We machine small precision parts and sell our own line of model-aircraft equipment from a catalogue, to hobby dealers and flying clubs. Customers with large petrol-engined models keep asking for a stronger servo that drops into their existing trays. Please design us a brushless digital servo of standard size. We expect to sell 5,000 a year.

At 8.4 V it should stall at 40 kg cm (3.92 N m), turn at 706 degrees a second unloaded, and swing 180 degrees on command. It must take its stall load on a 20 mm horn, which is 196 N at the horn's end, and hold 0.8 N m for as long as the pilot asks. Free play at the horn should stay under 1 degree. Supplies run from 4.8 to 8.4 V, and it may draw no more than 5 A.

It has to fit what people already own. The tray opening is 40.5 x 20.5 mm, with fixing holes of 4.5 mm on a 48 x 10 mm pattern. The output sits on the centreline, 14.2 mm from the nearer row of holes. Horns have the usual 25-tooth spline, 5.92 mm across, and an M3 screw. The lead ends in the usual three-way plug at 2.54 mm pitch. Keep within 29 mm below the underside of the mounting tabs and 48 mm in overall height. The cable exit may stand out up to 6 mm at the output end, below the tray. With its lead it should weigh less than 100 g.

Expect engine vibration, dust, and air at 50 °C inside a closed fuselage. It need not survive a ducking.

This is a premium product, so strength comes before cost. It must still go together by hand, and we want to reach the electronics without disturbing the drive. Two limits of our shop: our finest gear cutter is module 0.3, and we can't grind a bore smaller than 3 mm.

## Design

**What the horn asks for**

Two load cases size everything. At stall the output carries 3.92 N m with 196 N pulling sideways on a 20 mm horn. In long holding it carries 0.8 N m, and heat decides. The tray leaves a body 40 x 20 mm in plan, so width is the scarcest dimension.

**A 326:1 train in a 20 mm box**

I choose a bought brushless motor, 17 mm across and 17 long, at 4,750 rpm a volt. At 8.4 V it runs at 39,900 rpm before losses. The output needs 706/6 = 118 rpm, so a ratio of 326.4 asks for 38,400 rpm.

Three meshes would be simpler than four. The last wheel, 34 teeth of module 0.5, is 17.5 mm across its tips and already fills the case. With a 10-tooth pinion it gives 3.4:1, which leaves 96:1 for two meshes, or 9.8 each. At module 0.3 an 8-tooth pinion would need a 78-tooth wheel with a pitch circle of 23.4 mm. That is wider than the servo, so there are four meshes: 8:52, 13:48, 9:36 and 10:34. The modules are 0.3, 0.3, 0.4 and 0.5, growing with the torque.

They lie on three axes in line: output at x = -9.8, a fixed centre pin at 1.2 and the motor at 10.2. The first and third gears share the pin. The second gear turns above the motor, on the motor's axis.

**Holding a gear above the motor pinion**

The second pinion pushes with 0.35 N m / 1.8 mm = 194 N. Hung from the top case alone, it would load one bearing 2.5 mm wide with a lever of about 2.7 mm, and tilt. I give the shaft a second support: a tower on the deck, 6.4 mm across, with a bronze bush at its top. The second wheel becomes a hat with a 7 mm bore that covers the tower. The motor pinion turns inside, and the first wheel reaches it through a window 1.6 mm high.

**Pins, teeth and bores**

The centre pin is a plain hardened dowel of 2.5 mm that stands still. I estimate that stall bends it with 1.1 N m, which is 1,100/1.53, or just over 700 MPa. A 2 mm pin would see 1,400 MPa. The 13-tooth first pinion must pass over this pin, so I shift its teeth outward. That leaves 0.5 mm of rim between root and bore; unshifted, it would be 0.3.

Gears are 16MnCr5, turned, hobbed and case-hardened. Each compound gear is a pinion pressed through a matching toothed hole in its wheel, so torque doesn't rely on friction. The bores on the pin are too small for the shop to grind and stay as reamed and hardened, with 0.03 mm of running play. The second pinion has a root of only 3.0 mm, so it is cut in one with its shaft.

**Bearings under the horn**

Stall puts 3.92 N m / 8.5 mm = 461 N on the output teeth, or 491 N along the line of pressure. With one bearing (6 x 13 x 3.5) above, the horn's 196 N would bring its load to 525 N in the worst direction, against a static rating of about 440 N. So two sit there, one on the other, in a boss 15.4 mm across. Their middle stands 15.8 mm above the lower bearing, and the teeth's load splits into 235 N above and 256 N below. The horn's 196 N acts above them all, and adds 196 x 23.35/15.8 = 290 N to the pair in the worst direction. That makes 525 N against 2 x 440 = 880 N. The lower one (5 x 13 x 4) carries at most 350 N against 430. The fourth ball bearing holds the top of the second shaft.

**Three milled shells**

The stop lug on the output gear meets flat shoulders in the top case, 110 degrees to each side. The contact is about 1.0 x 2.2 mm at a lever of 7.1 mm, so stall presses it with 550/2.24 = 245 MPa. Moulded plastic would crush, and common die-cast aluminium yields below that. Milled 6061-T6 typically yields at 276 MPa, but only 240 is guaranteed, so the shoulders aren't shown to hold and need a larger contact or steel faces. The alloy conducts heat and needs no casting tool at 5,000 a year.

The top case holds the upper bearings and the mounting tabs. The middle case holds the deck, motor and electronics. The cover closes the bottom. Each is milled from two sides, with related bearing seats cut in one setup. Inner corners of the electronics bay have a radius of 2.2 mm, so that a 4 mm cutter can pass.

**Current, heat and the reading of the horn**

The motor gives 2.01 mN m an ampere. Stall takes 9.1 A in the windings, which is 37 W of copper loss, so firmware must allow it for 3 s and then fall back to 1.9 A at most. At that level the windings lose 1.9² x 0.45 = 1.6 W. The 2.5 A that the motor itself could bear would lose 2.8 W and heat the case too far. One board lies across the bottom. Its switches face the cover through a squeezed silicone pad, which also holds the board on its ledge. A polyester disc insulates the motor's end from the board.

The case above the tray still reaches 79 °C, and bare metal at that heat burns a hand. A cap of milled PA66, 0.8 mm thick, covers it and is glued to the top with silicone. Its collar surrounds the boss, and its ends stop 5 mm above the tabs, clear of the mounting screws.

A sensor on the motor would leave all gear play outside the control loop. I use a potentiometer under the output shaft instead, with a sprung blade in the shaft's slot. The motor's Hall sensors only time its phases.

**Lead and dust**

Three cores pass through a moulded nitrile relief trapped in a notch of the end wall. Three thin wires with a loop of slack join potentiometer and board. A 6 x 1 O-ring, squeezed about 15% on the shaft, keeps dust out of the top. The motor, potentiometer, ball bearings, dowel, O-ring, screws and plug are bought.

**Putting it together, and opening it again**

- Bushes and the lower bearing go into the middle case, then motor and potentiometer from below.
- The first gear slides sideways into the tower's window, and the centre pin is pressed down through it.
- The second gear, output gear and third gear drop in from above.
- The top case goes on with its bearings and seal, held by two M1.6 screws into the deck. The cap is glued over them, and has to be prised off before the gearbox can be opened.
- The relief, board and cover follow from below, and four M2 screws run up into the top case.

With the four long screws out, the two short ones keep the gearbox shut, so the cover comes off alone. Removing the board means unsoldering eight motor pins.

**Check against the brief**

- Stall torque 3.92 N m: to be tested with cool windings, missed with hot ones. 18.3 mN m x 326.4 x 0.68 = 4.06 N m, a thin margin that depends on greased teeth. With the windings at 79 °C (0.59 ohm with the switches), 42 W at the plug feed only 8.4 A, or 3.75 N m: a miss until a motor of lower resistance is chosen.
- 196 N on a 20 mm horn at stall: to be tested. A single upper bearing would reach 1.2 times its static rating in the worst direction; the pair carries 235 + 290 = 525 N against 2 x 440 = 880 N. Neither of the two may take more than 440/525 = 84% of it, and how evenly they share the load is to be checked. The same torque on a 10 mm horn brings about 815 N to the pair, which leaves hardly any room for an uneven share, and 445 N to the lower bearing, just over its 430. Horns that short need a stronger lower bearing, or a ban in the leaflet.
- 706 degrees a second: to be tested; 4% of motor speed is left for losses.
- 180 degrees: met by the mechanism, with stops 20 degrees beyond each end; the firmware that commands it is still to be written.
- Holding 0.8 N m: to be tested. 1.9 A gives about 0.85 N m, a thin margin.
- 50 °C air: to be tested. At 2.5 A I estimate the case 50 K above the air in long holding, which is hot for nitrile and, at 100 °C, burns a hand that reaches in. The limit of 1.9 A brings the rise down to 50 x (1.9/2.5)² = 29 K, and the plastic cap covers the metal above the tray, still at 79 °C; what the cap costs in cooling is to be measured. The tabs, the case's ends behind the mounting screws and the top of the boss stay bare, so the burn hazard stays open: they need covering too, or the buyer has to agree to a leaflet that warns to let the servo cool before reaching in.
- Free play under 1 degree: to be tested; my estimate is 0.6.
- 4.8 to 8.4 V and 5 A: to be tested, since the limits lie in firmware still to be written.
- Tray opening: met by the body, 40 x 20 mm with 0.25 mm a side. The cap above the tray is 21.9 mm wide, so two servos side by side need 2 mm of tray between their openings. The rubber relief stands out 4.6 mm, within the 6 mm allowed, but has to bend to pass the opening; that is to be tested.
- Hole pattern, output position, horn screw and plug: met, with 4.5 mm holes on 48 x 10 mm, 24 - 9.8 = 14.2 mm, M3 and 2.54 mm. Spline: met in diameter and tooth count (5.92 mm, 25); the fit of its straight vees in bought horns is to be tested.
- Depth below the tabs: met, 25.9 of 29 mm. Height: met, 46.4 of 48 mm.
- Mass under 100 g: to be weighed. My sum of the pieces is 91 g; the lead and the components on the board come on top, about 5 g by my estimate.
- Dust and vibration: to be tested, with thread-locker on every screw.
- Shop limits: met; no module is under 0.3 and no small bore is ground.
- Access to the electronics: met for the board's underside; its upper side is reached only with the motor pins unsoldered. That needs a plug for the motor, or the buyer's answer on whether unsoldering will do.
- Assembly by hand: to be tested; bearings, bushes and gears need a hand press.
- Cost: not costed.

Two more weak spots remain. I estimate contact pressure in the last two meshes at 2,700 to 2,800 MPa at stall. Case-hardened teeth bear about 1.6 x 1,500 = 2,400 MPa even in rare peaks, so the two meshes need 27 to 36% more face width, or larger pinions, before release. A full-speed run into the stops would dent the aluminium, and only the controller is there to prevent it. Steel faces or buffers at the stops aren't in the model yet and must be added.

design.py (build123d, millimetres) builds the pieces and their assembly, and ends with product, the parts list, where each made piece names the folder of its shop programs. Its other words: bodies: what moves as one, the first standing still; joins: how the copies of a body hold; joints: a tree, each at 0 in the pose drawn; stops: copies that meet at the end of a range; couples: gears, screws, belts and cables; cables: drawn only; order: each copy with the way it comes from, and how far; show: about six seconds of the product at work; in_place: wound, tied or threaded where it sits; yearly: how many are made in a year; spec: the ratings, loads, sizes and flows of such a product; drives: what moves each axis; tools: tool points with their payload; tolerances: datums, sizes and fits that matter, by piece. Part 1 of 2:

FILE: design.py
"""Standard-size brushless digital servo, 40 kg cm: milled case, four steel meshes, four ball bearings, one board."""
import math

from build123d import *


# Case; heights count from the underside
CASE_L, CASE_W, CASE_R = 40, 20, 1.2
COVER_Z, DECK_Z, RIM_Z, PANEL_Z, BOSS_Z, SPLINE_Z = 2.7, 23, 36, 37.5, 42.3, 46.4
BRIGHT_EDGE = 0.4  # chamfer round rim and panel
EDGE = 0.2  # broken edges
LEAD_IN = 0.3
TAB_L, TAB_Z, TAB_T, TAB_R, TAB_EDGE = 54, 25.9, 2.5, 2, 0.1
BLEND = 0.2  # at the roots of the tabs and of the boss
MOUNT_X, MOUNT_Y, MOUNT_D = 48, 10, 4.5  # standard servo mounting pattern
MOUNT_SLOT, MOUNT_SLOT_R = 2.7, 0.6
PANEL_W, PANEL_END, PANEL_R = 17.6, 18.6, 1.5
PANEL_FALL_X, PANEL_FALL = 0, 1  # the panel curves down from here, by so much
BOSS_D, BOSS_BORE = 15.4, 6.15
CAP_WALL, CAP_PLAY, CAP_BORE = 0.8, 0.15, 16  # the plastic cap over the top case
CAP_Z, CAP_COLLAR_Z = 28.7, 41.8
CAP_WINDOW_W, CAP_WINDOW_Z = 18, 33.4  # open ends, for the grommets and screws in the tabs
RELIEF, RELIEF_H, RELIEF_R = 4, 1.4, 2.1  # corner reliefs of the cover

# Gear train, 326.4:1 in all: module, teeth of pinion and wheel, profile shift of pinion and wheel
MESH_1 = (0.3, 8, 52, 0.5, -0.5)
MESH_2 = (0.3, 13, 48, 0.7, -1.17)  # shifted to the same centres as its neighbours, with a rim of 0.5 round the centre pin
MESH_3 = (0.4, 9, 36, 0.5, -0.5)
MESH_4 = (0.5, 10, 34, 0.5, -0.5)
PRESSURE_ANGLE = 20
TIP_CUT = 0.1  # modules by which the pinions' tips are shortened
BACKLASH = 0.01  # off the teeth of each gear
OUTPUT_X = -9.8
CENTRE_X = OUTPUT_X + MESH_4[0] * (MESH_4[1] + MESH_4[2]) / 2
MOTOR_X = CENTRE_X + MESH_1[0] * (MESH_1[1] + MESH_1[2]) / 2
TRAVEL, COMMANDED = 110, 90  # to each side: between the stops, and by pulse

# Compound gears: each pinion's toothed stub is pressed through its wheel
FIRST_Z, FIRST_FACE, FIRST_H, FIRST_STUB = 23.3, 1, 2.9, 4.3
SECOND_Z, SECOND_FACE = 24.6, 1.5
HAT_D, HAT_BORE, HAT_H, HAT_T = 9, 7, 6.1, 2.3
SECOND_PINION_Z, SECOND_STUB = SECOND_Z + HAT_H - HAT_T, 4.1
TRAIN_TOP_Z, THIRD_FACE, THIRD_STUB = 33.1, 2.2, 5.6
END_FLOAT = 0.1
THIRD_PINION_Z = FIRST_Z + FIRST_H + END_FLOAT
THIRD_PINION_H = TRAIN_TOP_Z - THIRD_PINION_Z
HUB_D, HUB_H = 3.5, 0.1  # a plain ring on the first pinion carries the third gear clear of the tooth ends
MOTOR_PINION_Z, MOTOR_PINION_H = 22.5, 2
PRESS, LIGHT_PRESS, SLIP, RUN = 0.02, 0.01, 0.01, 0.03  # interferences, sliding and running play, on the diameter
CLOSING = 0.01  # a thin-walled bore shrinks by so much when its piece is pressed in, and is reamed larger for it
MOTOR_PINION_BORE = 1.15  # the knurl of the motor's shaft bites into it; the shaft is drawn plain, over the knurl
MOTOR_PINION_BORE_OVER = 0.035  # gauged after hardening, so that the widest bore still grips the knurl
GEAR_EDGE = 0.1

# Pins and bushes
# The first and third gears run on a plain hardened dowel that stands still; stall bends it with 1.1 N m, 710 MPa with no notch.
PIN_D, CENTRE_PIN_L, CENTRE_PIN_Z = 2.5, 14, 21.4
FIRST_BORE, THIRD_BORE = PIN_D + RUN + CLOSING, PIN_D + RUN
BUSH_D, BUSH_L, BUSH_BORE, BUSH_FLANGE_D, BUSH_FLANGE_T = 4, 2.2, PIN_D + CLOSING, 5, 0.3
DECK_BUSH_L, DECK_BUSH_BORE = 1.4, PIN_D - PRESS  # it grips the centre pin
CEILING_Z = TRAIN_TOP_Z + END_FLOAT + BUSH_FLANGE_T  # the pin bearing and the upper bush start here

# Ball bearings (bore, outside, width), pressed into the case
# The output has a pair above, its middle 15.8 over the lower one. Stall puts 235 N on the pair and 256 N on the lower, against static ratings of 880 and 430 N.
# With 196 N on the horn as well, the lower carries 350 N at most, and the pair 525 N at worst.
UPPER_BEARING, LOWER_BEARING, PIN_BEARING = (6, 13, 3.5), (5, 13, 4), (2.5, 8, 2.5)
UPPER_BEARING_Z, LOWER_BEARING_Z = 33.3, DECK_Z - LOWER_BEARING[2]
UPPER_SEAT_Z, PIN_SEAT_Z = UPPER_BEARING_Z + 2 * UPPER_BEARING[2], CEILING_Z + PIN_BEARING[2]
RING_RELIEF_D, RING_RELIEF_H = 10, 0.1  # clears the inner rings
SEAL_BORE, SEAL_CORD, SEAL_ROOM_D, SEAL_ROOM_H = 6, 1, 7.7, 1.35  # squeezed 15% on the journal, between the boss and the bearing's inner ring

# The second pinion is too small for a bore, and is cut on the short pin
SHORT_PIN_Z, SHORT_PIN_FOOT_D, SHORT_PIN_TOP_D = 25.8, PIN_D - RUN, PIN_BEARING[0] - SLIP
SECOND_PINION_H = CEILING_Z - END_FLOAT - SECOND_PINION_Z
SHORT_PIN = (SHORT_PIN_Z - SECOND_PINION_Z, PIN_SEAT_Z - END_FLOAT - SECOND_PINION_Z)  # its ends, from the face of the stub

# Output gear with its shaft
OUTPUT_Z, OUTPUT_FACE, OUTPUT_TURN = 26.4, 4.3, 180  # a tooth stands behind the stop lug
FOOT_Z, FOOT_D, SHOULDER_D, FOOT_R = 19.2, 5.7, 6.7, 0.3  # the shaft's lower end, and the shoulders for the two bearings
LOWER_JOURNAL, UPPER_JOURNAL = LOWER_BEARING[0] - SLIP, UPPER_BEARING[0] - SLIP
COLLAR_D, LUG_R, LUG_W, LUG_Z, LUG_BLEND, LUG_FILLET = 6.8, 7.8, 3, 33.1, 3.2, 0.2  # at stall the stop lug's flat side bears on the case with 240 MPa
SPLINE_D, SPLINE_ROOT_D, SPLINE_TEETH, SPLINE_VEE = 5.92, 5.25, 25, 90  # standard 25T servo spline
SPLINE_CHAMFER, SPLINE_CHAMFER_H = 0.5, 0.8
JOURNAL_Z, FLUTE_RUN_OUT = 41.8, 0.55  # the journal reaches through bearings and seal, and the vees run out above it
HORN_THREAD, HORN_THREAD_L, HORN_DRILL_L, HORN_SINK = 3, 7, 8.5, 3.8  # for the M3 x 8 horn screw
SOCKET_W, SOCKET_L, SOCKET_H = 1.7, 3.3, 2.6  # a funnelled slot takes the sensor's blade

# Inside of the top case
OUTPUT_ROOM_R, OUTPUT_ROOM_Z = 8.95, 30.9
TRAIN_ROOM_R, TRAIN_ROOM_END_X = 7.6, 11.2
FIRST_ROOM_D, FIRST_ROOM_H = 16.3, SECOND_Z - DECK_Z  # for the first wheel, which also reaches through the tower's side
CUSP_R, STOP_CORNER_R = 1, 1.3
PIN_RELIEF_D, PIN_RELIEF_H = 4.5, 0.1
BUSH_SEAT_L, BUSH_PILOT_D, REAM_RUN_OUT = 2.3, 3.8, 0.5

# Deck and inside of the middle case
LIP_W, LIP_H, LIP_PLAY, LIP_SET_BACK, LIP_LEAD_IN = 1.2, 1.2, 0.04, 2.5, 0.4
TOWER_D, TOWER_Z = 6.4, SECOND_PINION_Z - BUSH_FLANGE_T - END_FLOAT / 2
REBATE_WALL, REBATE_CORNER, REBATE_R = 1, 4.75, 2.8
LEDGE_Z, LEDGE_W = 4, 0.6
HEADROOM_Z, MOTOR_WAY_D = 4.6, 17.55  # only the ledge touches the board, on its bare rim
BAY_Z, BAY_R, PARTITION = 17.9, 2.2, 1
NOTCH_W, NOTCH_Z = 6, 9

# Cover and board
COVER_FLOOR, COVER_LIP_W, COVER_LIP_H, COVER_PLAY = 0.8, 0.7, 0.4, 0.06
PAD_T, PAD_GAP = 2, 0.4  # squeezed 20 to 30% by switches and chips, it cools them and holds the board on its ledge
BOARD_T, BOARD_GAP = 0.8, 0.1
BOARD_Z = LEDGE_Z - BOARD_T
LEAD_HOLES, LEAD_HOLE_D = [(-13.2, y) for y in (-2.4, 0, 2.4)], 1.1  # minus, plus, signal
SENSOR_HOLES, SENSOR_HOLE_D = [(x, 6.4) for x in (-12.6, -10.9, -9.2)], 0.6

# Motor and potentiometer
MOTOR_D, MOTOR_L, MOTOR_Z, MOTOR_PLAY, MOTOR_EDGE = 17, 17, 21.5, 0.1, 0.8
MOTOR_SHAFT_D, MOTOR_NOSE_D, MOTOR_NOSE_H = 1.2, 3.98, 0.8
MOTOR_ROTOR_D, MOTOR_WALL, MOTOR_THREAD_L = 15.4, 3, 2.6
MOTOR_SCREW_R, MOTOR_SCREW_TURN = 5.2, 70  # not opposite each other, so that the motor goes in one way only
PHASE_PINS, PHASE_PIN_D = [(1.5, y) for y in (-4.5, 0, 4.5)], 0.9  # about the motor's axis
HALL_PINS, HALL_PIN_D = [(x, 7.2) for x in (-3, -1.5, 0, 1.5, 3)], 0.4
MOTOR_PIN_L, PIN_HOLE_PLAY = 1.9, 0.3
INSULATOR_D, INSULATOR_T = 17, 0.2  # covers the motor's end, 0.3 over the board
POT_D, POT_H, POT_NOSE_D, POT_NOSE_H, POT_PLAY = 9.6, 5.5, 5, 0.8, 0.03
POT_FLANGE_D, POT_FLANGE_T, POT_EAR_R, POT_EAR_W, POT_EAR_TURN = 10.6, 1, 8.6, 3.6, 35
POT_SHAFT_D, POT_SHAFT_TOP_Z, POT_BLADE_L, POT_TAPER = 2.5, 21.5, 3.5, 0.6
POT_SLIT, POT_SPRING = 0.5, 0.04  # the slit blade is thicker than its slot by so much, and drives without play
POT_LUGS, POT_LUG = [(x, 3) for x in (-2, 0, 2)], (1, 0.3, 1.5)

# Screws
CORNER_X, CORNER_Y = 35.8, 15.8
CORNER_SCREW, CORNER_SCREW_L, CORNER_HEAD = 2, 28, (3.5, 1.3)
CORNER_CLEAR, CORNER_THREAD_L, CORNER_DRILL_L = 2.2, 7.2, 8.4
TOP_SCREW_X, TOP_SCREW_Y, TOP_NOTCH_D = -3.5, 8.1, 3.3
SMALL_SCREW, SMALL_CLEAR, SMALL_HEAD = 1.6, 1.7, (3.2, 1.3)
MOTOR_SCREW_L, POT_SCREW_L = 3, 4
TOP_SCREW_L, TOP_HEAD, TOP_KEY = 16, (2.8, 1.25), 1.3
TOP_THREAD_L, TOP_DRILL_L = 3.7, 4.3
PITCH = {1.6: 0.35, 2: 0.4, 3: 0.5}

# Strain relief, lead and plug
LEAD_Z, CORE_D, SENSOR_WIRE_D = 7.2, 1.4, 0.6
BOOT_L, BOOT_BASE, BOOT_TIP, BOOT_R = 4.6, (7.6, 5.8), (6, 3), 0.7
BOOT_FLANGE_W, BOOT_FLANGE_T, BOOT_FLANGE_Z = 7.2, 1, 10
BOOT_SLOT, BOOT_NECK_W = (3 * CORE_D - 0.2, CORE_D - 0.2), NOTCH_W + 0.3  # tight on the lead and in its notch
PLUG_L, PLUG_W, PLUG_T, PLUG_PITCH = 13, 7.9, 2.6, 2.54  # standard three-way servo plug
PLUG_GRIP_L, PLUG_GRIP_W, PLUG_GRIP_T, PLUG_KEY = 4.4, 8.1, 2.7, 0.5
PLUG_MOUTH, PLUG_ROOM, PLUG_NOSE, CONTACT_L = 1.1, 1.7, 0.8, 9
PLUG_AT, PLUG_LEAN = (6.7, -37.4, 4.25), 12
TIE_AT, TIE_HEADING, TIE_START = (-7, -33.7, 4.2), -14, 50
TIE_R, TIE_TAPER, TIE_PITCH, TIE_TURNS, TIE_W, TIE_T = 3.8, 8, 1.9, 3, 1.5, 0.6

CORNERS = [(sx * CORNER_X / 2, sy * CORNER_Y / 2) for sx, sy in ((-1, -1), (1, -1), (1, 1), (-1, 1))]
MOUNTS = [(sx * MOUNT_X / 2, sy * MOUNT_Y / 2) for sx, sy in ((-1, -1), (1, -1), (1, 1), (-1, 1))]
TOP_SCREWS = [(TOP_SCREW_X, side * TOP_SCREW_Y) for side in (-1, 1)]
MOTOR_HOLES = [(MOTOR_SCREW_R * math.cos(math.radians(MOTOR_SCREW_TURN)), side * MOTOR_SCREW_R * math.sin(math.radians(MOTOR_SCREW_TURN))) for side in (-1, 1)]
POT_HOLES = [(POT_EAR_R * math.cos(math.radians(POT_EAR_TURN)), side * POT_EAR_R * math.sin(math.radians(POT_EAR_TURN))) for side in (-1, 1)]
MOTOR_SCREWS = [(MOTOR_X + x, y) for x, y in MOTOR_HOLES]
POT_SCREWS = [(OUTPUT_X + x, y) for x, y in POT_HOLES]
PANEL_FALL_R = ((PANEL_END - PANEL_FALL_X) ** 2 + PANEL_FALL ** 2) / (2 * PANEL_FALL)
UP = (Align.CENTER, Align.CENTER, Align.MIN)
DOWN = (Align.CENTER, Align.CENTER, Align.MAX)


def polar(radius, angle):
    return radius * math.cos(angle), radius * math.sin(angle)


def level(z):
    return Plane.XY.offset(z)


def pinion_of(mesh):
    """Module, teeth, shift and backlash of a mesh's pinion."""
    return mesh[0], mesh[1], mesh[3], BACKLASH


def wheel_of(mesh):
    return mesh[0], mesh[2], mesh[4], BACKLASH


def tip_d(gear):
    module, teeth, shift, _ = gear
    return module * (teeth + 2 + 2 * shift - 2 * TIP_CUT * (shift > 0))


def root_d(gear):
    module, teeth, shift, _ = gear
    return module * (teeth - 2.5 + 2 * shift)


def tooth_gaps(gear, clearance=0):
    """The involute gaps of a spur gear, with round roots; a tooth points along +X."""
    module, teeth, shift, backlash = gear
    alpha = math.radians(PRESSURE_ANGLE)
    base, root = module * teeth / 2 * math.cos(alpha), root_d(gear) / 2 + clearance * module
    involute = lambda angle: math.tan(angle) - angle
    half_tooth = (math.pi / 2 + 2 * shift * math.tan(alpha) - backlash / module) / teeth + involute(alpha)
    half_gap = lambda r: math.pi / teeth - half_tooth + involute(math.acos(min(base / r, 1)))
    low, high = root + 0.25 * module, min(tip_d(gear) / 2 + 0.05 * module, module * (teeth / 2 + 1 + shift))
    radii = [max(low, base) + (high - max(low, base)) * (k / 4) ** 1.5 for k in range(5)]
    flanks = [[polar(r, side * half_gap(r)) for r in radii] for side in (1, -1)]
    feet = [polar(low, side * half_gap(low)) for side in (1, -1)]
    with BuildSketch() as gap:
        with BuildLine():
            for flank, foot in zip(flanks, feet):
                Spline(*flank)
                if base > low:
                    Line(foot, flank[0])
            ThreePointArc(feet[0], (root, 0), feet[1])
            Polyline(flanks[0][-1], (high + module, 0), flanks[1][-1])
        make_face()
    with BuildSketch() as gaps:
        with PolarLocations(0, teeth, 180 / teeth):
            add(gap.sketch)
    return gaps.sketch


def toothed_hole(mesh, stub_d):
    """The broached hole that takes a pinion's stub."""
    gaps = tooth_gaps(pinion_of(mesh), clearance=0.2)
    with BuildSketch() as hole:
        Circle(stub_d / 2)
        add(gaps, mode=Mode.SUBTRACT)
    return hole.sketch


def octagon(inset):
    """The rebate for board and cover, or a line inside it; its corners pass the four screws."""
    x, y = CASE_L / 2 - REBATE_WALL - inset, CASE_W / 2 - REBATE_WALL - inset
    cut = REBATE_CORNER - inset * (2 - math.sqrt(2))
    with BuildSketch() as plan:
        Rectangle(2 * x, 2 * y)
        chamfer(plan.vertices(), cut)
        fillet(plan.vertices(), max(REBATE_R - inset, BAY_R))
    return plan.sketch


def tab_plan():
    with BuildSketch() as plan:
        RectangleRounded(TAB_L, CASE_W, TAB_R)
        with Locations(*MOUNTS):
            Circle(MOUNT_D / 2, mode=Mode.SUBTRACT)
        with GridLocations(TAB_L, MOUNT_Y, 2, 2):
            Rectangle(TAB_L - MOUNT_X, MOUNT_SLOT, mode=Mode.SUBTRACT)
        fillet([v for v in plan.vertices() if abs(v.X) > TAB_L / 2 - 0.01 and abs(v.Y) < MOUNT_Y / 2 + MOUNT_SLOT * 0.6], MOUNT_SLOT_R)
    return plan.sketch


def panel_plan():
    with BuildSketch() as plan:
        with Locations((OUTPUT_X, 0)):
            Circle(PANEL_W / 2)
            Rectangle(PANEL_END - OUTPUT_X, PANEL_W, align=(Align.MIN, Align.CENTER))
        fillet(plan.vertices().group_by(Axis.X)[-1], PANEL_R)
        with Locations(*[(x, y + math.copysign(TOP_NOTCH_D / 2, y)) for x, y in TOP_SCREWS]):
            SlotCenterToCenter(TOP_NOTCH_D, TOP_NOTCH_D, rotation=90, mode=Mode.SUBTRACT)
    return plan.sketch


def train_room_plan():
    with BuildSketch() as plan:
        with Locations(((CENTRE_X + TRAIN_ROOM_END_X) / 2, 0)):
            SlotCenterToCenter(TRAIN_ROOM_END_X - CENTRE_X, 2 * TRAIN_ROOM_R)
    return plan.sketch


def gear_room_plan():
    train_room = train_room_plan()
    with BuildSketch() as plan:
        add(train_room)
        with Locations((OUTPUT_X, 0)):
            Circle(OUTPUT_ROOM_R)
        fillet([v for v in plan.vertices() if OUTPUT_X < v.X < CENTRE_X - 1 and abs(v.Y) > 1], CUSP_R)
    return plan.sketch


def stop_room_plan():
    """What the stop lug sweeps; it ends in two flat shoulders."""
    turn = math.radians(180 - TRAVEL)
    apex, (x, y) = OUTPUT_X + LUG_W / 2 / math.sin(turn), polar(CASE_L, turn)
    with BuildSketch() as plan:
        with Locations((OUTPUT_X, 0)):
            Circle(OUTPUT_ROOM_R)
        Polygon((apex, 0), (apex + x, -y), (apex + x, y), align=None, mode=Mode.SUBTRACT)
        fillet([v for v in plan.vertices() if abs(v.Y) > 1], STOP_CORNER_R)
        with Locations((OUTPUT_X, 0)):
            Circle(UPPER_BEARING[1] / 2 + LEAD_IN)
    return plan.sketch


def lug_plan():
    """The output's collar and the stop lug, which runs on past its turned end."""
    with BuildSketch() as plan:
        Circle(COLLAR_D / 2)
        Rectangle(LUG_R + 1, LUG_W, align=(Align.MAX, Align.CENTER))
        fillet([v for v in plan.vertices() if -COLLAR_D < v.X < 0], LUG_BLEND)
    return plan.sketch


def lip_plan():
    """Two arcs on the deck that enter the round ends of the top case."""
    with BuildSketch() as plan:
        for x, room_r, facing in ((OUTPUT_X, OUTPUT_ROOM_R, 180), (TRAIN_ROOM_END_X, TRAIN_ROOM_R, 0)):
            radius = room_r - LIP_PLAY - LIP_W / 2
            sweep = math.degrees(math.acos((LIP_SET_BACK + LIP_W / 2) / radius))
            with BuildLine(mode=Mode.PRIVATE) as track:
                CenterArc((x, 0), radius, facing - sweep, 2 * sweep)
            SlotArc(track.line.edge(), LIP_W)
    return plan.sketch


def bay_plan():
    inside = octagon(LEDGE_W)
    with BuildSketch() as plan:
        add(inside)
        with Locations((CENTRE_X + MOTOR_D / 8, 0)):
            Rectangle(CASE_L, CASE_W, align=(Align.MIN, Align.CENTER), mode=Mode.SUBTRACT)
        with Locations((MOTOR_X, 0)):
            Circle(MOTOR_D / 2 + PARTITION, mode=Mode.SUBTRACT)
        radius = MOTOR_D / 2 + PARTITION + BAY_R
        y = CASE_W / 2 - REBATE_WALL - LEDGE_W - BAY_R
        x = MOTOR_X - math.sqrt(radius ** 2 - y ** 2)
        for side in (-1, 1):  # round corners between the side walls and the motor's partition
            with BuildLine():
                touch = (x + (MOTOR_X - x) * BAY_R / radius, side * y * (1 - BAY_R / radius))
                RadiusArc((x, side * (y + BAY_R)), touch, side * BAY_R)
                Polyline(touch, (MOTOR_X, 0), (MOTOR_X, side * CASE_W), (x, side * CASE_W), (x, side * (y + BAY_R)))
            make_face(mode=Mode.SUBTRACT)
    return plan.sketch


def headroom_plan():
    inside = octagon(LEDGE_W)
    with BuildSketch() as plan:
        add(inside)
        with Locations((MOTOR_X, 0)):
            Circle(MOTOR_WAY_D / 2)
    return plan.sketch


def foot_plan():
    """The cover's underside, between the four reliefs."""
    with BuildSketch() as reliefs:
        with GridLocations(CASE_L, CASE_W, 2, 2):
            RectangleRounded(2 * RELIEF, 2 * RELIEF, RELIEF_R)
    with BuildSketch() as plan:
        Rectangle(CASE_L, CASE_W)
        add(reliefs.sketch, mode=Mode.SUBTRACT)
    return plan.sketch


def round_edges(shape, z, diameter, x=0, y=0):
    """The circular edges of that diameter about (x, y) at that height."""
    return [e for e in shape.edges().filter_by(GeomType.CIRCLE) if abs(2 * e.radius - diameter) < RUN and (e.arc_center - Vector(x, y, z)).length < 0.005]


def make_top_case():
    tabs, panel_outline, gear_room, train_room, stop_room = tab_plan(), panel_plan(), gear_room_plan(), train_room_plan(), stop_room_plan()
    with BuildPart() as panel:
        extrude(level(RIM_Z - 1) * panel_outline, PANEL_Z - RIM_Z + 1)
        with BuildSketch(Plane.XZ):
            with BuildLine():
                fall = TangentArc((PANEL_FALL_X, PANEL_Z), (CASE_L / 2, PANEL_Z - PANEL_FALL_R + math.sqrt(PANEL_FALL_R ** 2 - (CASE_L / 2 - PANEL_FALL_X) ** 2)), tangent=(1, 0))
                Polyline(fall @ 1, (CASE_L / 2, BOSS_Z), (PANEL_FALL_X, BOSS_Z), fall @ 0)
            make_face()
        extrude(amount=CASE_W, both=True, mode=Mode.SUBTRACT)
        chamfer([e for e in panel.edges() if e.bounding_box().min.Z > RIM_Z and not (e.geom_type == GeomType.LINE and abs(e.center().X - PANEL_FALL_X) < 0.01)], BRIGHT_EDGE)
    with BuildPart() as flange:
        extrude(level(TAB_Z) * tabs, TAB_T)
        chamfer(flange.edges().group_by(Axis.Z)[-1], TAB_EDGE)
    with BuildPart() as blends:
        with Locations((0, 0, TAB_Z + TAB_T)):
            Box(CASE_L + 4 * BLEND, 2 * CASE_W, TAB_EDGE, align=DOWN)
        with BuildSketch(level(TAB_Z + TAB_T)):
            RectangleRounded(CASE_L, CASE_W, CASE_R)
        extrude(amount=2 * BLEND)
        fillet(blends.faces().filter_by(Plane.XY).sort_by(Axis.Z)[1].inner_wires()[0].edges(), BLEND)
        Box(TAB_L, CASE_W - 2 * TAB_EDGE, RIM_Z, align=UP, mode=Mode.INTERSECT)
    with BuildPart() as case:
        with BuildSketch(level(DECK_Z)):
            RectangleRounded(CASE_L, CASE_W, CASE_R)
        extrude(amount=RIM_Z - DECK_Z)
        chamfer(case.edges().group_by(Axis.Z)[-1], BRIGHT_EDGE)
        add([flange.part, blends.part])
        add(panel.part)
        with Locations((OUTPUT_X, 0, PANEL_Z)):
            Cylinder(BOSS_D / 2, BOSS_Z - PANEL_Z, align=UP)
        chamfer(case.edges().group_by(Axis.Z)[-1], EDGE)
        fillet(round_edges(case, PANEL_Z, BOSS_D, OUTPUT_X), BLEND)
        # gear rooms and the stop's shoulders
        extrude(level(DECK_Z) * gear_room, OUTPUT_ROOM_Z - DECK_Z, mode=Mode.SUBTRACT)
        extrude(level(DECK_Z) * train_room, CEILING_Z - DECK_Z, mode=Mode.SUBTRACT)
        extrude(level(OUTPUT_ROOM_Z) * stop_room, CEILING_Z - OUTPUT_ROOM_Z, mode=Mode.SUBTRACT)
        with Locations((CENTRE_X, 0, DECK_Z)):
            Cylinder(FIRST_ROOM_D / 2, FIRST_ROOM_H, align=UP, mode=Mode.SUBTRACT)
        # seats of the two upper bearings and the pin bearing, room of the seal, seat of the bush
        with Locations((OUTPUT_X, 0, CEILING_Z)):
            Cone(UPPER_BEARING[1] / 2 + LEAD_IN, UPPER_BEARING[1] / 2 - LEAD_IN, 2 * LEAD_IN, align=UP, mode=Mode.SUBTRACT)
            Cylinder((UPPER_BEARING[1] - LIGHT_PRESS) / 2, UPPER_SEAT_Z - CEILING_Z, align=UP, mode=Mode.SUBTRACT)
            Cylinder(RING_RELIEF_D / 2, UPPER_SEAT_Z + RING_RELIEF_H - CEILING_Z, align=UP, mode=Mode.SUBTRACT)
            Cylinder(SEAL_ROOM_D / 2, UPPER_SEAT_Z + SEAL_ROOM_H - CEILING_Z, align=UP, mode=Mode.SUBTRACT)
            Hole(BOSS_BORE / 2)
        chamfer(round_edges(case, UPPER_SEAT_Z + RING_RELIEF_H, SEAL_ROOM_D, OUTPUT_X), EDGE)
        with Locations((MOTOR_X, 0, CEILING_Z)):
            Cylinder((PIN_BEARING[1] - LIGHT_PRESS) / 2, PIN_BEARING[2], align=UP, mode=Mode.SUBTRACT)
            Cylinder(PIN_RELIEF_D / 2, PIN_BEARING[2] + PIN_RELIEF_H, align=UP, mode=Mode.SUBTRACT)
        with Locations((CENTRE_X, 0, CEILING_Z)):
            Cylinder(BUSH_D / 2, BUSH_SEAT_L, align=UP, mode=Mode.SUBTRACT)
            Cylinder(BUSH_PILOT_D / 2, BUSH_SEAT_L + REAM_RUN_OUT, align=UP, mode=Mode.SUBTRACT)
        chamfer(round_edges(case, CEILING_Z, PIN_BEARING[1], MOTOR_X) + round_edges(case, CEILING_Z, BUSH_D, CENTRE_X), LEAD_IN)
        with Locations(*TOP_SCREWS):
            Hole(SMALL_CLEAR / 2, BOSS_Z)
        with Locations(*[(x, y, DECK_Z) for x, y in CORNERS]):  # M2
            Cylinder(CORNER_SCREW / 2, CORNER_THREAD_L, align=UP, mode=Mode.SUBTRACT)
            Cylinder((CORNER_SCREW - PITCH[CORNER_SCREW]) / 2, CORNER_DRILL_L, align=UP, mode=Mode.SUBTRACT)
    return case.part


def make_middle_case():
    lips, rebate, headroom, bay = lip_plan(), octagon(0), headroom_plan(), bay_plan()
    with BuildPart() as case:
        with BuildSketch(level(COVER_Z)):
            RectangleRounded(CASE_L, CASE_W, CASE_R)
        extrude(amount=DECK_Z - COVER_Z)
        # on the deck: lips, and the tower for the second gear
        extrude(level(DECK_Z) * lips, LIP_H)
        chamfer(case.edges().group_by(Axis.Z)[-1], LIP_LEAD_IN)
        with Locations((MOTOR_X, 0, DECK_Z)):
            Cylinder(TOWER_D / 2, TOWER_Z - DECK_Z, align=UP)
        chamfer(round_edges(case, TOWER_Z, TOWER_D, MOTOR_X), EDGE)
        with Locations((CENTRE_X, 0, DECK_Z)):
            Box(FIRST_ROOM_D, CASE_W, FIRST_ROOM_H, align=UP, mode=Mode.SUBTRACT)
        # from below: rebate, electronics bay and motor pocket
        extrude(level(COVER_Z) * rebate, LEDGE_Z - COVER_Z, mode=Mode.SUBTRACT)
        extrude(level(LEDGE_Z) * headroom, HEADROOM_Z - LEDGE_Z, mode=Mode.SUBTRACT)
        extrude(level(LEDGE_Z) * bay, BAY_Z - LEDGE_Z, mode=Mode.SUBTRACT)
        with Locations((MOTOR_X, 0, LEDGE_Z)):
            Cylinder((MOTOR_D + MOTOR_PLAY) / 2, MOTOR_Z - LEDGE_Z, align=UP, mode=Mode.SUBTRACT)
        chamfer(round_edges(case, HEADROOM_Z, MOTOR_D + MOTOR_PLAY, MOTOR_X), EDGE)
        with Locations((-CASE_L / 2, 0, COVER_Z)):
            Box(4 * (REBATE_WALL + LEDGE_W), NOTCH_W, NOTCH_Z - COVER_Z, align=UP, mode=Mode.SUBTRACT)
        with Locations((MOTOR_X, 0, TOWER_Z)):  # one bore takes the motor's nose, its pinion and the bush
            Cylinder(BUSH_D / 2, TOWER_Z - MOTOR_Z, align=DOWN, mode=Mode.SUBTRACT)
        with Locations((CENTRE_X, 0, DECK_Z)):  # the centre pin stands on this seat's floor
            Cylinder(BUSH_D / 2, DECK_Z - CENTRE_PIN_Z, align=DOWN, mode=Mode.SUBTRACT)
        with Locations((OUTPUT_X, 0, DECK_Z)):  # seat of the lower bearing, and in line with it the sensor's pilot
            Cylinder((LOWER_BEARING[1] - LIGHT_PRESS) / 2, LOWER_BEARING[2], align=DOWN, mode=Mode.SUBTRACT)
            Cylinder(RING_RELIEF_D / 2, LOWER_BEARING[2] + RING_RELIEF_H, align=DOWN, mode=Mode.SUBTRACT)
            Cylinder(POT_NOSE_D / 2, DECK_Z - BAY_Z, align=DOWN, mode=Mode.SUBTRACT)
        chamfer(round_edges(case, TOWER_Z, BUSH_D, MOTOR_X) + round_edges(case, DECK_Z, BUSH_D, CENTRE_X) + round_edges(case, DECK_Z, LOWER_BEARING[1], OUTPUT_X), LEAD_IN)
        with Locations(*[(x, y, DECK_Z) for x, y in CORNERS]):
            Hole(CORNER_CLEAR / 2, DECK_Z)
        with Locations(*[(x, y, DECK_Z) for x, y in MOTOR_SCREWS]):
            Cylinder(SMALL_CLEAR / 2, DECK_Z - MOTOR_Z, align=DOWN, mode=Mode.SUBTRACT)
        with Locations(*[(x, y, DECK_Z) for x, y in POT_SCREWS]):  # M1.6
            Cylinder(SMALL_SCREW / 2, DECK_Z - BAY_Z, align=DOWN, mode=Mode.SUBTRACT)
        with Locations(*[(x, y, DECK_Z) for x, y in TOP_SCREWS]):  # M1.6
            Cylinder(SMALL_SCREW / 2, TOP_THREAD_L, align=DOWN, mode=Mode.SUBTRACT)
            Cylinder((SMALL_SCREW - PITCH[SMALL_SCREW]) / 2, TOP_DRILL_L, align=DOWN, mode=Mode.SUBTRACT)
    return case.part


def make_bottom_cover():
    foot, lip, pocket = foot_plan(), octagon(COVER_PLAY), octagon(COVER_LIP_W)
    with BuildPart() as cover:
        extrude(foot, RELIEF_H)
        chamfer(cover.edges().group_by(Axis.Z)[0], LEAD_IN)
        with BuildSketch(level(RELIEF_H)):
            RectangleRounded(CASE_L, CASE_W, CASE_R)
        extrude(amount=COVER_Z - RELIEF_H)
        extrude(level(COVER_Z) * lip, COVER_LIP_H)  # enters the rebate and stays 0.1 under the board
        chamfer(cover.edges().group_by(Axis.Z)[-1], EDGE)
        extrude(level(COVER_FLOOR) * pocket, COVER_Z, mode=Mode.SUBTRACT)
        with Locations(*CORNERS):
            Hole(CORNER_CLEAR / 2, 2 * COVER_Z)
    return cover.part


def make_top_cap():
    """Its ceiling rests on the panel, and its collar surrounds the boss."""
    with BuildPart() as cap:
        with BuildSketch(level(CAP_Z)):
            RectangleRounded(CASE_L + 2 * (CAP_PLAY + CAP_WALL), CASE_W + 2 * (CAP_PLAY + CAP_WALL), CASE_R + CAP_PLAY + CAP_WALL)
        extrude(amount=PANEL_Z + CAP_WALL - CAP_Z)
        chamfer(cap.edges().group_by(Axis.Z)[-1], EDGE)
        with Locations((OUTPUT_X, 0, PANEL_Z)):
            Cylinder(CAP_BORE / 2 + CAP_WALL, CAP_COLLAR_Z - PANEL_Z, align=UP)
        chamfer(cap.edges().group_by(Axis.Z)[-1], EDGE)
        with BuildSketch(level(CAP_Z)):
            RectangleRounded(CASE_L + 2 * CAP_PLAY, CASE_W + 2 * CAP_PLAY, CASE_R + CAP_PLAY)
        extrude(amount=PANEL_Z - CAP_Z, mode=Mode.SUBTRACT)
        with Locations((0, 0, CAP_Z)):
            Box(2 * CASE_L, CAP_WINDOW_W, CAP_WINDOW_Z - CAP_Z, align=UP, mode=Mode.SUBTRACT)
        with Locations((OUTPUT_X, 0, PANEL_Z)):
            Hole(CAP_BORE / 2)
    return cap.part


# Heights on the output gear, from its wheel's underside
OUTPUT_H, JOURNAL_H, COLLAR_H, LUG_H, SHOULDER_H, FOOT_H = (z - OUTPUT_Z for z in (SPLINE_Z, JOURNAL_Z, UPPER_BEARING_Z - END_FLOAT, LUG_Z, DECK_Z, FOOT_Z))


def make_output_gear():
    gear, lug_outline = wheel_of(MESH_4), lug_plan()
    gaps, root = tooth_gaps(gear), SPLINE_ROOT_D / 2
    with BuildPart() as flutes:
        with BuildSketch(level(JOURNAL_H)):
            with PolarLocations(root, SPLINE_TEETH):
                Polygon((0, 0), *[polar(SPLINE_CHAMFER, math.radians(side * SPLINE_VEE / 2)) for side in (-1, 1)], align=None)
        extrude(amount=OUTPUT_H - JOURNAL_H)
        with Locations((0, 0, JOURNAL_H)):
            Cone(UPPER_BEARING[0] / 2 + GEAR_EDGE, root - GEAR_EDGE, FLUTE_RUN_OUT + GEAR_EDGE, align=UP, mode=Mode.SUBTRACT)
    with BuildPart() as lug:
        Cylinder(tip_d(gear), OUTPUT_FACE, align=UP)
        extrude(lug_outline, LUG_H)
        fillet(lug.faces().filter_by(Plane.XY).sort_by(Axis.Z)[1].inner_wires()[0].edges(), LUG_FILLET)
        Cylinder(LUG_R, LUG_H, align=UP, mode=Mode.INTERSECT)
    with BuildPart() as output:
        Cylinder(tip_d(gear) / 2, OUTPUT_FACE, align=UP)
        chamfer(output.edges().filter_by(GeomType.CIRCLE), GEAR_EDGE)
        add(lug.part)
        with BuildSketch(Plane.XZ):
            Polygon((0, FOOT_H), (LOWER_JOURNAL / 2 - LEAD_IN, FOOT_H), (LOWER_JOURNAL / 2, FOOT_H + LEAD_IN), (LOWER_JOURNAL / 2, SHOULDER_H),
                    (FOOT_D / 2, SHOULDER_H), (FOOT_D / 2, 0), (SHOULDER_D / 2, 0), (SHOULDER_D / 2, COLLAR_H), (UPPER_JOURNAL / 2, COLLAR_H),
                    (UPPER_JOURNAL / 2, JOURNAL_H - EDGE), (SPLINE_D / 2, JOURNAL_H), (SPLINE_D / 2, OUTPUT_H - SPLINE_CHAMFER_H),
                    (SPLINE_D / 2 - SPLINE_CHAMFER, OUTPUT_H), (0, OUTPUT_H), align=None)
        revolve(axis=Axis.Z)
        fillet(round_edges(output, 0, FOOT_D), FOOT_R)
        with Locations((0, 0, OUTPUT_H)):
            CounterSinkHole(HORN_THREAD / 2, HORN_SINK / 2, HORN_THREAD_L, 90)
            Hole((HORN_THREAD - PITCH[HORN_THREAD]) / 2, HORN_DRILL_L)
        with BuildSketch(level(FOOT_H)):
            SlotOverall(SOCKET_L, SOCKET_W)
        extrude(amount=SOCKET_H, mode=Mode.SUBTRACT)
        chamfer(output.faces().sort_by(Axis.Z)[0].inner_wires()[0].edges(), LEAD_IN)
        extrude(Rotation(0, 0, OUTPUT_TURN) * gaps, LUG_H, mode=Mode.SUBTRACT)
        add(flutes.part, mode=Mode.SUBTRACT)
    return output.part


def pinion(mesh, height, stub_d=0, stub_h=0):
    """A solid pinion on z = 0, its lower end turned down to the stub that goes through the wheel."""
    gear = pinion_of(mesh)
    gaps = tooth_gaps(gear)
    with BuildPart() as part:
        with Locations((0, 0, stub_h)):
            Cylinder(tip_d(gear) / 2, height - stub_h, align=UP)
        if stub_h:
            Cylinder((stub_d + LIGHT_PRESS) / 2, stub_h, align=UP)
        chamfer(part.edges().group_by(Axis.Z)[0] + part.edges().group_by(Axis.Z)[-1], GEAR_EDGE)
        extrude(gaps, height, mode=Mode.SUBTRACT)
    return part.part


def flat_wheel(mesh, face, next_mesh, stub_d):
    gear = wheel_of(mesh)
    gaps, hole = tooth_gaps(gear), toothed_hole(next_mesh, stub_d)
    with BuildPart() as part:
        Cylinder(tip_d(gear) / 2, face, align=UP)
        extrude(hole, face, mode=Mode.SUBTRACT)
        extrude(gaps, face, mode=Mode.SUBTRACT)
    return part.part


def make_motor_pinion():
    blank = pinion(MESH_1, MOTOR_PINION_H)
    with BuildPart() as part:
        add(blank)
        Hole(MOTOR_PINION_BORE / 2)
        chamfer(round_edges(part, 0, MOTOR_PINION_BORE), GEAR_EDGE)
    return part.part


def make_first_wheel():
    return flat_wheel(MESH_1, FIRST_FACE, MESH_2, FIRST_STUB)


def make_first_pinion():
    blank = pinion(MESH_2, FIRST_H - HUB_H, FIRST_STUB, FIRST_FACE)
    with BuildPart() as part:
        add(blank)
        Cylinder(HUB_D / 2, FIRST_H, align=UP)
        Hole(FIRST_BORE / 2)
        chamfer(round_edges(part, FIRST_H, FIRST_BORE), EDGE)
    return part.part


def make_second_wheel():
    gear = wheel_of(MESH_2)
    gaps, hole = tooth_gaps(gear), toothed_hole(MESH_3, SECOND_STUB)
    with BuildPart() as hat:
        Cylinder(tip_d(gear) / 2, SECOND_FACE, align=UP)
        Cylinder(HAT_D / 2, HAT_H, align=UP)
        Cylinder(HAT_BORE / 2, HAT_H - HAT_T, align=UP, mode=Mode.SUBTRACT)
        chamfer(round_edges(hat, HAT_H, HAT_D) + round_edges(hat, 0, HAT_BORE), EDGE)
        extrude(hole, HAT_H, mode=Mode.SUBTRACT)
        extrude(gaps, SECOND_FACE, mode=Mode.SUBTRACT)
    return hat.part


def make_second_pinion_shaft():
    blank = pinion(MESH_3, SECOND_PINION_H, SECOND_STUB, HAT_T)
    with BuildPart() as part:
        add(blank)
        Cylinder(SHORT_PIN_FOOT_D / 2, -SHORT_PIN[0], align=DOWN)
        Cylinder(SHORT_PIN_TOP_D / 2, SHORT_PIN[1], align=UP)
        chamfer(part.edges().group_by(Axis.Z)[0] + part.edges().group_by(Axis.Z)[-1], LEAD_IN)
    return part.part


def make_third_wheel():
    return flat_wheel(MESH_3, THIRD_FACE, MESH_4, THIRD_STUB)


def make_third_pinion():
    blank = pinion(MESH_4, THIRD_PINION_H, THIRD_STUB, THIRD_FACE)
    with BuildPart() as part:
        add(blank)
        Hole(THIRD_BORE / 2)
        chamfer(round_edges(part, THIRD_PINION_H, THIRD_BORE), EDGE)
    return part.part


def flanged_bush(length, bore):
    """The flange stands on z = 0 and takes the gear's thrust."""
    with BuildPart() as bush:
        Cylinder(BUSH_FLANGE_D / 2, BUSH_FLANGE_T, align=UP)
        Cylinder((BUSH_D + PRESS) / 2, length, align=DOWN)
        chamfer(bush.edges().group_by(Axis.Z)[0], GEAR_EDGE)
        Hole(bore / 2)
        chamfer(round_edges(bush, BUSH_FLANGE_T, bore), EDGE)
    return bush.part


def make_bush():
    return flanged_bush(BUSH_L, BUSH_BORE)


def make_deck_bush():
    return flanged_bush(DECK_BUSH_L, DECK_BUSH_BORE)


def make_strain_relief():
    """The case's outer wall lies at x = 0, the lead on the X axis."""
    wall = REBATE_WALL + LEDGE_W
    with BuildPart() as boot:
        for x, size in ((0, BOOT_BASE), (-BOOT_L, BOOT_TIP)):
            with BuildSketch(Plane.YZ.offset(x)):
                RectangleRounded(*size, BOOT_R)
        loft()
        # neck, foot on the cover and inner flange
        with Locations((0, 0, NOTCH_Z - LEAD_Z)):
            Box(wall, BOOT_NECK_W, NOTCH_Z - LEDGE_Z, align=(Align.MIN, Align.CENTER, Align.MAX))
            Box(REBATE_WALL, BOOT_NECK_W, NOTCH_Z - COVER_Z, align=(Align.MIN, Align.CENTER, Align.MAX))
        with Locations((wall, 0, LEDGE_Z - LEAD_Z)):
            Box(BOOT_FLANGE_T, BOOT_FLANGE_W, BOOT_FLANGE_Z - LEDGE_Z, align=(Align.MIN, Align.CENTER, Align.MIN))
        with BuildSketch(Plane.YZ):
            SlotOverall(*BOOT_SLOT)
        extrude(amount=2 * BOOT_L, both=True, mode=Mode.SUBTRACT)
    return boot.part


def make_control_board():
    outline = octagon(BOARD_GAP)
    with BuildPart() as board:
        extrude(outline, BOARD_T)
        for places, d in ((LEAD_HOLES, LEAD_HOLE_D), (SENSOR_HOLES, SENSOR_HOLE_D)):
            with Locations(*places):
                Hole(d / 2)
        for places, d in ((PHASE_PINS, PHASE_PIN_D), (HALL_PINS, HALL_PIN_D)):
            with Locations(*[(MOTOR_X + x, y) for x, y in places]):
                Hole((d + PIN_HOLE_PLAY) / 2)
    return board.part


def make_insulating_pad():
    outline = octagon(COVER_LIP_W + PAD_GAP)
    with BuildPart() as pad:
        extrude(outline, PAD_T)
    return pad.part


def make_motor_insulator():
    with BuildPart() as disc:
        Cylinder(INSULATOR_D / 2, INSULATOR_T, align=UP)
        for places, d in ((PHASE_PINS, PHASE_PIN_D), (HALL_PINS, HALL_PIN_D)):
            with Locations(*places):
                Hole((d + PIN_HOLE_PLAY) / 2)
    return disc.part


# Bought parts

def make_motor_stator():
    """Can, windings and pins; the front face lies on z = 0."""
    with BuildPart() as can:
        Cylinder(MOTOR_D / 2, MOTOR_L, align=DOWN)
        chamfer(can.edges().group_by(Axis.Z)[0], LEAD_IN)
        chamfer(can.edges().group_by(Axis.Z)[-1], MOTOR_EDGE)
        Cylinder(MOTOR_NOSE_D / 2, MOTOR_NOSE_H, align=UP)
        chamfer(can.edges().group_by(Axis.Z)[-1], LEAD_IN)
        with Locations((0, 0, -MOTOR_WALL)):
            Cylinder(MOTOR_ROTOR_D / 2 + EDGE, MOTOR_L - 2 * MOTOR_WALL, align=DOWN, mode=Mode.SUBTRACT)
        with Locations((0, 0, MOTOR_WALL - MOTOR_L)):  # wound stator inside the magnet ring
            Cylinder(MOTOR_ROTOR_D / 2 - 2, MOTOR_L - 2 * MOTOR_WALL - 1.5, align=UP)
        with Locations((0, 0, MOTOR_NOSE_H)):
            Hole((MOTOR_SHAFT_D + RUN) / 2, MOTOR_L - 1)
        with Locations(*MOTOR_HOLES):
            Hole(SMALL_SCREW / 2, MOTOR_THREAD_L)
        for places, d in ((PHASE_PINS, PHASE_PIN_D), (HALL_PINS, HALL_PIN_D)):
            with Locations(*[(x, y, -MOTOR_L) for x, y in places]):
                Cylinder(d / 2, MOTOR_PIN_L, align=DOWN)
    return can.part


def make_motor_rotor():
    """Shaft and magnet bell."""
    with BuildPart() as rotor:
        with Locations((0, 0, -MOTOR_WALL - EDGE)):
            Cylinder(MOTOR_ROTOR_D / 2, MOTOR_L - 2 * MOTOR_WALL - 2 * EDGE, align=DOWN)
        with Locations((0, 0, -MOTOR_WALL - EDGE - 1)):
            Cylinder(MOTOR_ROTOR_D / 2 - 2 + EDGE, MOTOR_L, align=DOWN, mode=Mode.SUBTRACT)
        with Locations((0, 0, MOTOR_PINION_Z + MOTOR_PINION_H - MOTOR_Z)):
            Cylinder(MOTOR_SHAFT_D / 2, MOTOR_L + 1, align=DOWN)
        chamfer(rotor.edges().group_by(Axis.Z)[-1], GEAR_EDGE)
    return rotor.part


def make_pot_body():
    """The flange's face lies on z = 0."""
    with BuildPart() as pot:
        with BuildSketch():
            Circle(POT_FLANGE_D / 2)
            with PolarLocations(POT_EAR_R / 2, 2, -POT_EAR_TURN, 2 * POT_EAR_TURN, endpoint=True):
                SlotCenterToCenter(POT_EAR_R, POT_EAR_W)
            with Locations(*POT_HOLES):
                Circle(SMALL_CLEAR / 2, mode=Mode.SUBTRACT)
        extrude(amount=-POT_FLANGE_T)
        Cylinder(POT_D / 2, POT_H, align=DOWN)
        Cylinder((POT_NOSE_D - POT_PLAY) / 2, POT_NOSE_H, align=UP)
        chamfer(pot.edges().group_by(Axis.Z)[0] + pot.edges().group_by(Axis.Z)[-1], LEAD_IN)
        Hole((POT_SHAFT_D + RUN) / 2, POT_H - 1)
        with Locations((0, 0, -POT_FLANGE_T - 1)):  # room for the wiper
            Cylinder(POT_D / 2 - 1, 1.2, align=DOWN, mode=Mode.SUBTRACT)
        with Locations(*[(x, y, -POT_H) for x, y in POT_LUGS]):
            Box(*POT_LUG, align=DOWN)
    return pot.part


def make_pot_shaft():
    top, flat = POT_SHAFT_TOP_Z - BAY_Z, (SOCKET_W + POT_SPRING) / 2
    with BuildPart() as shaft:
        with Locations((0, 0, top)):
            Cylinder(POT_SHAFT_D / 2, top + POT_H - 1.2, align=DOWN)
        chamfer(shaft.edges().group_by(Axis.Z)[-1], EDGE)
        with BuildSketch(Plane.YZ):  # the blade's two flats taper at the tip
            Polygon((flat, top - POT_BLADE_L), (POT_SHAFT_D, top - POT_BLADE_L), (POT_SHAFT_D, top), (flat - LEAD_IN, top), (flat, top - POT_TAPER), align=None)
            mirror(about=Plane.YZ)
        extrude(amount=POT_SHAFT_D, both=True, mode=Mode.SUBTRACT)
        with Locations((0, 0, top)):
            Box(2 * POT_SHAFT_D, POT_SLIT, POT_BLADE_L, align=DOWN, mode=Mode.SUBTRACT)
        with Locations((0, 0, -POT_FLANGE_T - 1.1)):  # wiper disc
            Cylinder(POT_D / 2 - 1.2, 1, align=DOWN)
    return shaft.part


def bearing_ring(size, outer):
    """One ring of a ball bearing on z = 0; the outer one carries balls and cage, set back from the faces."""
    bore, outside, width = size
    ring = (outside - bore) * 0.14
    with BuildPart() as part:
        Cylinder(outside / 2 if outer else bore / 2 + ring, width, align=UP)
        Hole(bore / 2 + (ring + RUN if outer else 0))
        chamfer(round_edges(part, 0, size[outer]) + round_edges(part, width, size[outer]), GEAR_EDGE)
        if outer:
            with Locations((0, 0, 0), (0, 0, width)):
                Cylinder(outside / 2 - ring, 2 * EDGE, mode=Mode.SUBTRACT)
    return part.part


def make_centre_pin():
    with BuildPart() as pin:
        Cylinder(PIN_D / 2, CENTRE_PIN_L, align=UP)
        chamfer(pin.edges().filter_by(GeomType.CIRCLE), LEAD_IN)
    return pin.part


def make_shaft_seal():
    with BuildPart() as ring:
        Torus((SEAL_BORE + SEAL_CORD) / 2, SEAL_CORD / 2)
    return ring.part


def screw(d, length, head, key=0):
    """A screw with a round head on z = 0: a hexagon socket for that key, or a cross recess."""
    head_d, head_h = head
    with BuildPart() as part:
        Cylinder(head_d / 2, head_h, align=UP)
        fillet(part.edges().group_by(Axis.Z)[-1], 0.45 * head_h)
        Cylinder(d / 2, length, align=DOWN)
        chamfer(part.edges().group_by(Axis.Z)[0], 0.12 * d)
        with BuildSketch(level(head_h)):
            if key:
                RegularPolygon(key / 2, 6, major_radius=False)
            else:
                Rectangle(d, d / 4)
                Rectangle(d / 4, d)
        extrude(amount=-0.65 * head_h, mode=Mode.SUBTRACT)
    return part.part


def make_plug_housing():
    """The lead enters at x = 0; the three ways lie along Z."""
    with BuildPart() as plug:
        with BuildSketch(Plane.YZ) as section:
            Rectangle(PLUG_T, PLUG_W)
            chamfer(section.vertices().group_by(Axis.X)[0], PLUG_KEY)  # the two bevels key the plug
        extrude(amount=PLUG_L)
        chamfer(plug.edges().group_by(Axis.X)[-1], EDGE)
        Box(PLUG_GRIP_L, PLUG_GRIP_T, PLUG_GRIP_W, align=(Align.MIN, Align.CENTER, Align.CENTER))
        for size, depth in ((PLUG_ROOM, PLUG_L - PLUG_NOSE), (PLUG_MOUTH, PLUG_L)):
            with BuildSketch(Plane.YZ):
                with GridLocations(0, PLUG_PITCH, 1, 3):
                    Rectangle(size, size)
            extrude(amount=depth, mode=Mode.SUBTRACT)
        chamfer([edge for mouth in plug.faces().sort_by(Axis.X)[-1].inner_wires() for edge in mouth.edges()], EDGE)  # funnels for the receiver's pins
    return plug.part


def make_plug_contact():
    with BuildPart() as contact:
        with BuildSketch(Plane.YZ):
            Rectangle(PLUG_ROOM, PLUG_ROOM)
            Rectangle(PLUG_ROOM - 2 * EDGE, PLUG_ROOM - 2 * EDGE, mode=Mode.SUBTRACT)
        extrude(amount=CONTACT_L)
    return contact.part

def make_twist_tie():
    with BuildPart() as tie:
        with BuildLine():
            coil = Helix(TIE_PITCH, TIE_PITCH * TIE_TURNS, TIE_R, cone_angle=-TIE_TAPER, lefthand=True)
        with BuildSketch(Plane(coil @ 0, x_dir=(1, 0, 0), z_dir=coil % 0)):
            SlotOverall(TIE_W, TIE_T, rotation=90)
        sweep(is_frenet=True)
    return tie.part


def meshed(turn, teeth, mate_teeth, toward):
    """The turn at which a gear's mate, which lies toward that angle, has its teeth in the gaps."""
    return toward + 180 + 180 / mate_teeth - (turn - toward) * teeth / mate_teeth


THIRD_TURN = meshed(OUTPUT_TURN, MESH_4[2], MESH_4[1], 0)
SECOND_TURN = meshed(THIRD_TURN, MESH_3[2], MESH_3[1], 0)
FIRST_TURN = meshed(SECOND_TURN, MESH_2[2], MESH_2[1], 180)
MOTOR_TURN = meshed(FIRST_TURN, MESH_1[2], MESH_1[1], 0)
PLUG_PLACE = Location(PLUG_AT, (PLUG_LEAN, 0, 0))
CONTACT_X = PLUG_L - PLUG_NOSE - CONTACT_L

if __name__ == "__main__":
    bush, contact = make_bush(), make_plug_contact()
    upper_outer, upper_inner = bearing_ring(UPPER_BEARING, True), bearing_ring(UPPER_BEARING, False)
    corner_screw = screw(CORNER_SCREW, CORNER_SCREW_L, CORNER_HEAD)
    top_screw = screw(SMALL_SCREW, TOP_SCREW_L, TOP_HEAD, TOP_KEY)
    motor_screw, sensor_screw = screw(SMALL_SCREW, MOTOR_SCREW_L, SMALL_HEAD), screw(SMALL_SCREW, POT_SCREW_L, SMALL_HEAD)
    assembly = Compound(children=[
        Location((0, 0, 0)) * make_middle_case(),  # Middle case-1
        Location((0, 0, 0)) * make_top_case(),  # Top case-1
        Location((0, 0, 0)) * make_bottom_cover(),  # Bottom cover-1
        Location((0, 0, 0)) * make_top_cap(),  # Top cap-1
        Location((OUTPUT_X, 0, OUTPUT_Z)) * make_output_gear(),  # Output gear-1
        Location((CENTRE_X, 0, CENTRE_PIN_Z)) * make_centre_pin(),  # Centre pin-1
        Location((CENTRE_X, 0, TRAIN_TOP_Z), (180, 0, -THIRD_TURN)) * make_third_pinion(),  # Third pinion-1
        Location((CENTRE_X, 0, TRAIN_TOP_Z - THIRD_FACE), (0, 0, THIRD_TURN)) * make_third_wheel(),  # Third wheel-1
        Location((MOTOR_X, 0, SECOND_PINION_Z), (0, 0, SECOND_TURN)) * make_second_pinion_shaft(),  # Second pinion shaft-1
        Location((MOTOR_X, 0, SECOND_Z), (0, 0, SECOND_TURN)) * make_second_wheel(),  # Second wheel-1
        Location((CENTRE_X, 0, FIRST_Z), (0, 0, FIRST_TURN)) * make_first_pinion(),  # First pinion-1
        Location((CENTRE_X, 0, FIRST_Z), (0, 0, FIRST_TURN)) * make_first_wheel(),  # First wheel-1
        Location((MOTOR_X, 0, MOTOR_PINION_Z), (0, 0, MOTOR_TURN)) * make_motor_pinion(),  # Motor pinion-1
        Location((MOTOR_X, 0, MOTOR_Z)) * make_motor_stator(),  # Motor stator-1
        Location((MOTOR_X, 0, MOTOR_Z)) * make_motor_rotor(),  # Motor rotor-1
        Location((MOTOR_X, 0, MOTOR_Z - MOTOR_L - INSULATOR_T)) * make_motor_insulator(),  # Motor insulator-1
        Location((CENTRE_X, 0, DECK_Z)) * make_deck_bush(),  # Deck bush-1
        Location((MOTOR_X, 0, TOWER_Z)) * bush,  # Bush-1
        Location((CENTRE_X, 0, CEILING_Z), (180, 0, 0)) * bush,  # Bush-2
        Location((OUTPUT_X, 0, UPPER_BEARING_Z)) * upper_outer,  # Upper bearing outer ring-1
        Location((OUTPUT_X, 0, UPPER_BEARING_Z + UPPER_BEARING[2])) * upper_outer,  # Upper bearing outer ring-2
        Location((OUTPUT_X, 0, UPPER_BEARING_Z)) * upper_inner,  # Upper bearing inner ring-1
        Location((OUTPUT_X, 0, UPPER_BEARING_Z + UPPER_BEARING[2])) * upper_inner,  # Upper bearing inner ring-2
        Location((OUTPUT_X, 0, LOWER_BEARING_Z)) * bearing_ring(LOWER_BEARING, True),  # Lower bearing outer ring-1
        Location((OUTPUT_X, 0, LOWER_BEARING_Z)) * bearing_ring(LOWER_BEARING, False),  # Lower bearing inner ring-1
        Location((MOTOR_X, 0, CEILING_Z)) * bearing_ring(PIN_BEARING, True),  # Pin bearing outer ring-1
        Location((MOTOR_X, 0, CEILING_Z)) * bearing_ring(PIN_BEARING, False),  # Pin bearing inner ring-1
        Location((OUTPUT_X, 0, UPPER_SEAT_Z + SEAL_ROOM_H - SEAL_CORD / 2)) * make_shaft_seal(),  # Shaft seal-1
        Location((OUTPUT_X, 0, BAY_Z)) * make_pot_body(),  # Potentiometer body-1
        Location((OUTPUT_X, 0, BAY_Z)) * make_pot_shaft(),  # Potentiometer shaft-1
        Location((0, 0, BOARD_Z)) * make_control_board(),  # Control board-1
        Location((0, 0, COVER_FLOOR)) * make_insulating_pad(),  # Insulating pad-1
        Location((-CASE_L / 2, 0, LEAD_Z)) * make_strain_relief(),  # Strain relief-1
        *[Location((x, y, RELIEF_H), (180, 0, 0)) * corner_screw for x, y in CORNERS],  # Corner screw
        *[Location((x, y, RIM_Z)) * top_screw for x, y in TOP_SCREWS],  # Top screw
        *[Location((x, y, DECK_Z)) * motor_screw for x, y in MOTOR_SCREWS],  # Motor screw
        *[Location((x, y, BAY_Z - POT_FLANGE_T), (180, 0, 0)) * sensor_screw for x, y in POT_SCREWS],  # Sensor screw
        PLUG_PLACE * make_plug_housing(),  # Plug housing-1
        *[PLUG_PLACE * Location((CONTACT_X, 0, way * PLUG_PITCH)) * contact for way in (1, 0, -1)],  # Plug contact
        Location(TIE_AT, (0, 0, TIE_HEADING)) * Rotation(0, 90, TIE_START) * make_twist_tie(),  # Twist tie-1
    ])

# Its middle core, from the strain relief to the plug: x, y, z and the ribbon's roll (0 flat, 90 on edge).
LEAD_RUN = [
    (-25, 0, LEAD_Z, 0), (-30.5, 0.8, 6.4, 50), (-36, 3, 4.8, 80), (-41.5, 6, 3.5, 90), (-47, 6.5, 2.6, 90), (-51.5, 4, 2.2, 90),
    (-53.7, -1.5, 2.2, 90), (-52.4, -8.5, 2.2, 90), (-48.7, -15.5, 2.2, 90), (-44.4, -21, 2.2, 90), (-38, -25.3, 2.2, 90),
    (-30, -28.6, 2.2, 90), (-21.5, -31.5, 2.5, 90), (-15, -33.3, 2.9, 90), (-9, -34.6, 3.4, 90), (-3, -36, 3.8, 90),
    (2, -37.6, 3.8, 90), (7, -40, 3.3, 90), (11, -42, 3, 90), (13.8, -42.5, 2.9, 90), (14.8, -41.1, 2.9, 90), (13.4, -39.9, 2.9, 90),
    (9, -39.4, 3.3, 90), (4, -36.9, 3.9, 90), (-2.5, -34.5, 4, 90), (-9, -33, 3.6, 90), (-15.3, -31.7, 2.9, 90), (-20.5, -29.8, 2.4, 90),
    (-23.6, -26.7, 2.2, 90), (-24.4, -22.8, 2.2, 90), (-21.6, -20.6, 2.3, 90), (-16.6, -23.3, 2.9, 90), (-10, -29.8, 3.8, 90),
    (-3, -32.8, 4.2, 90), (2.5, -35.2, 4.2, 90),
]
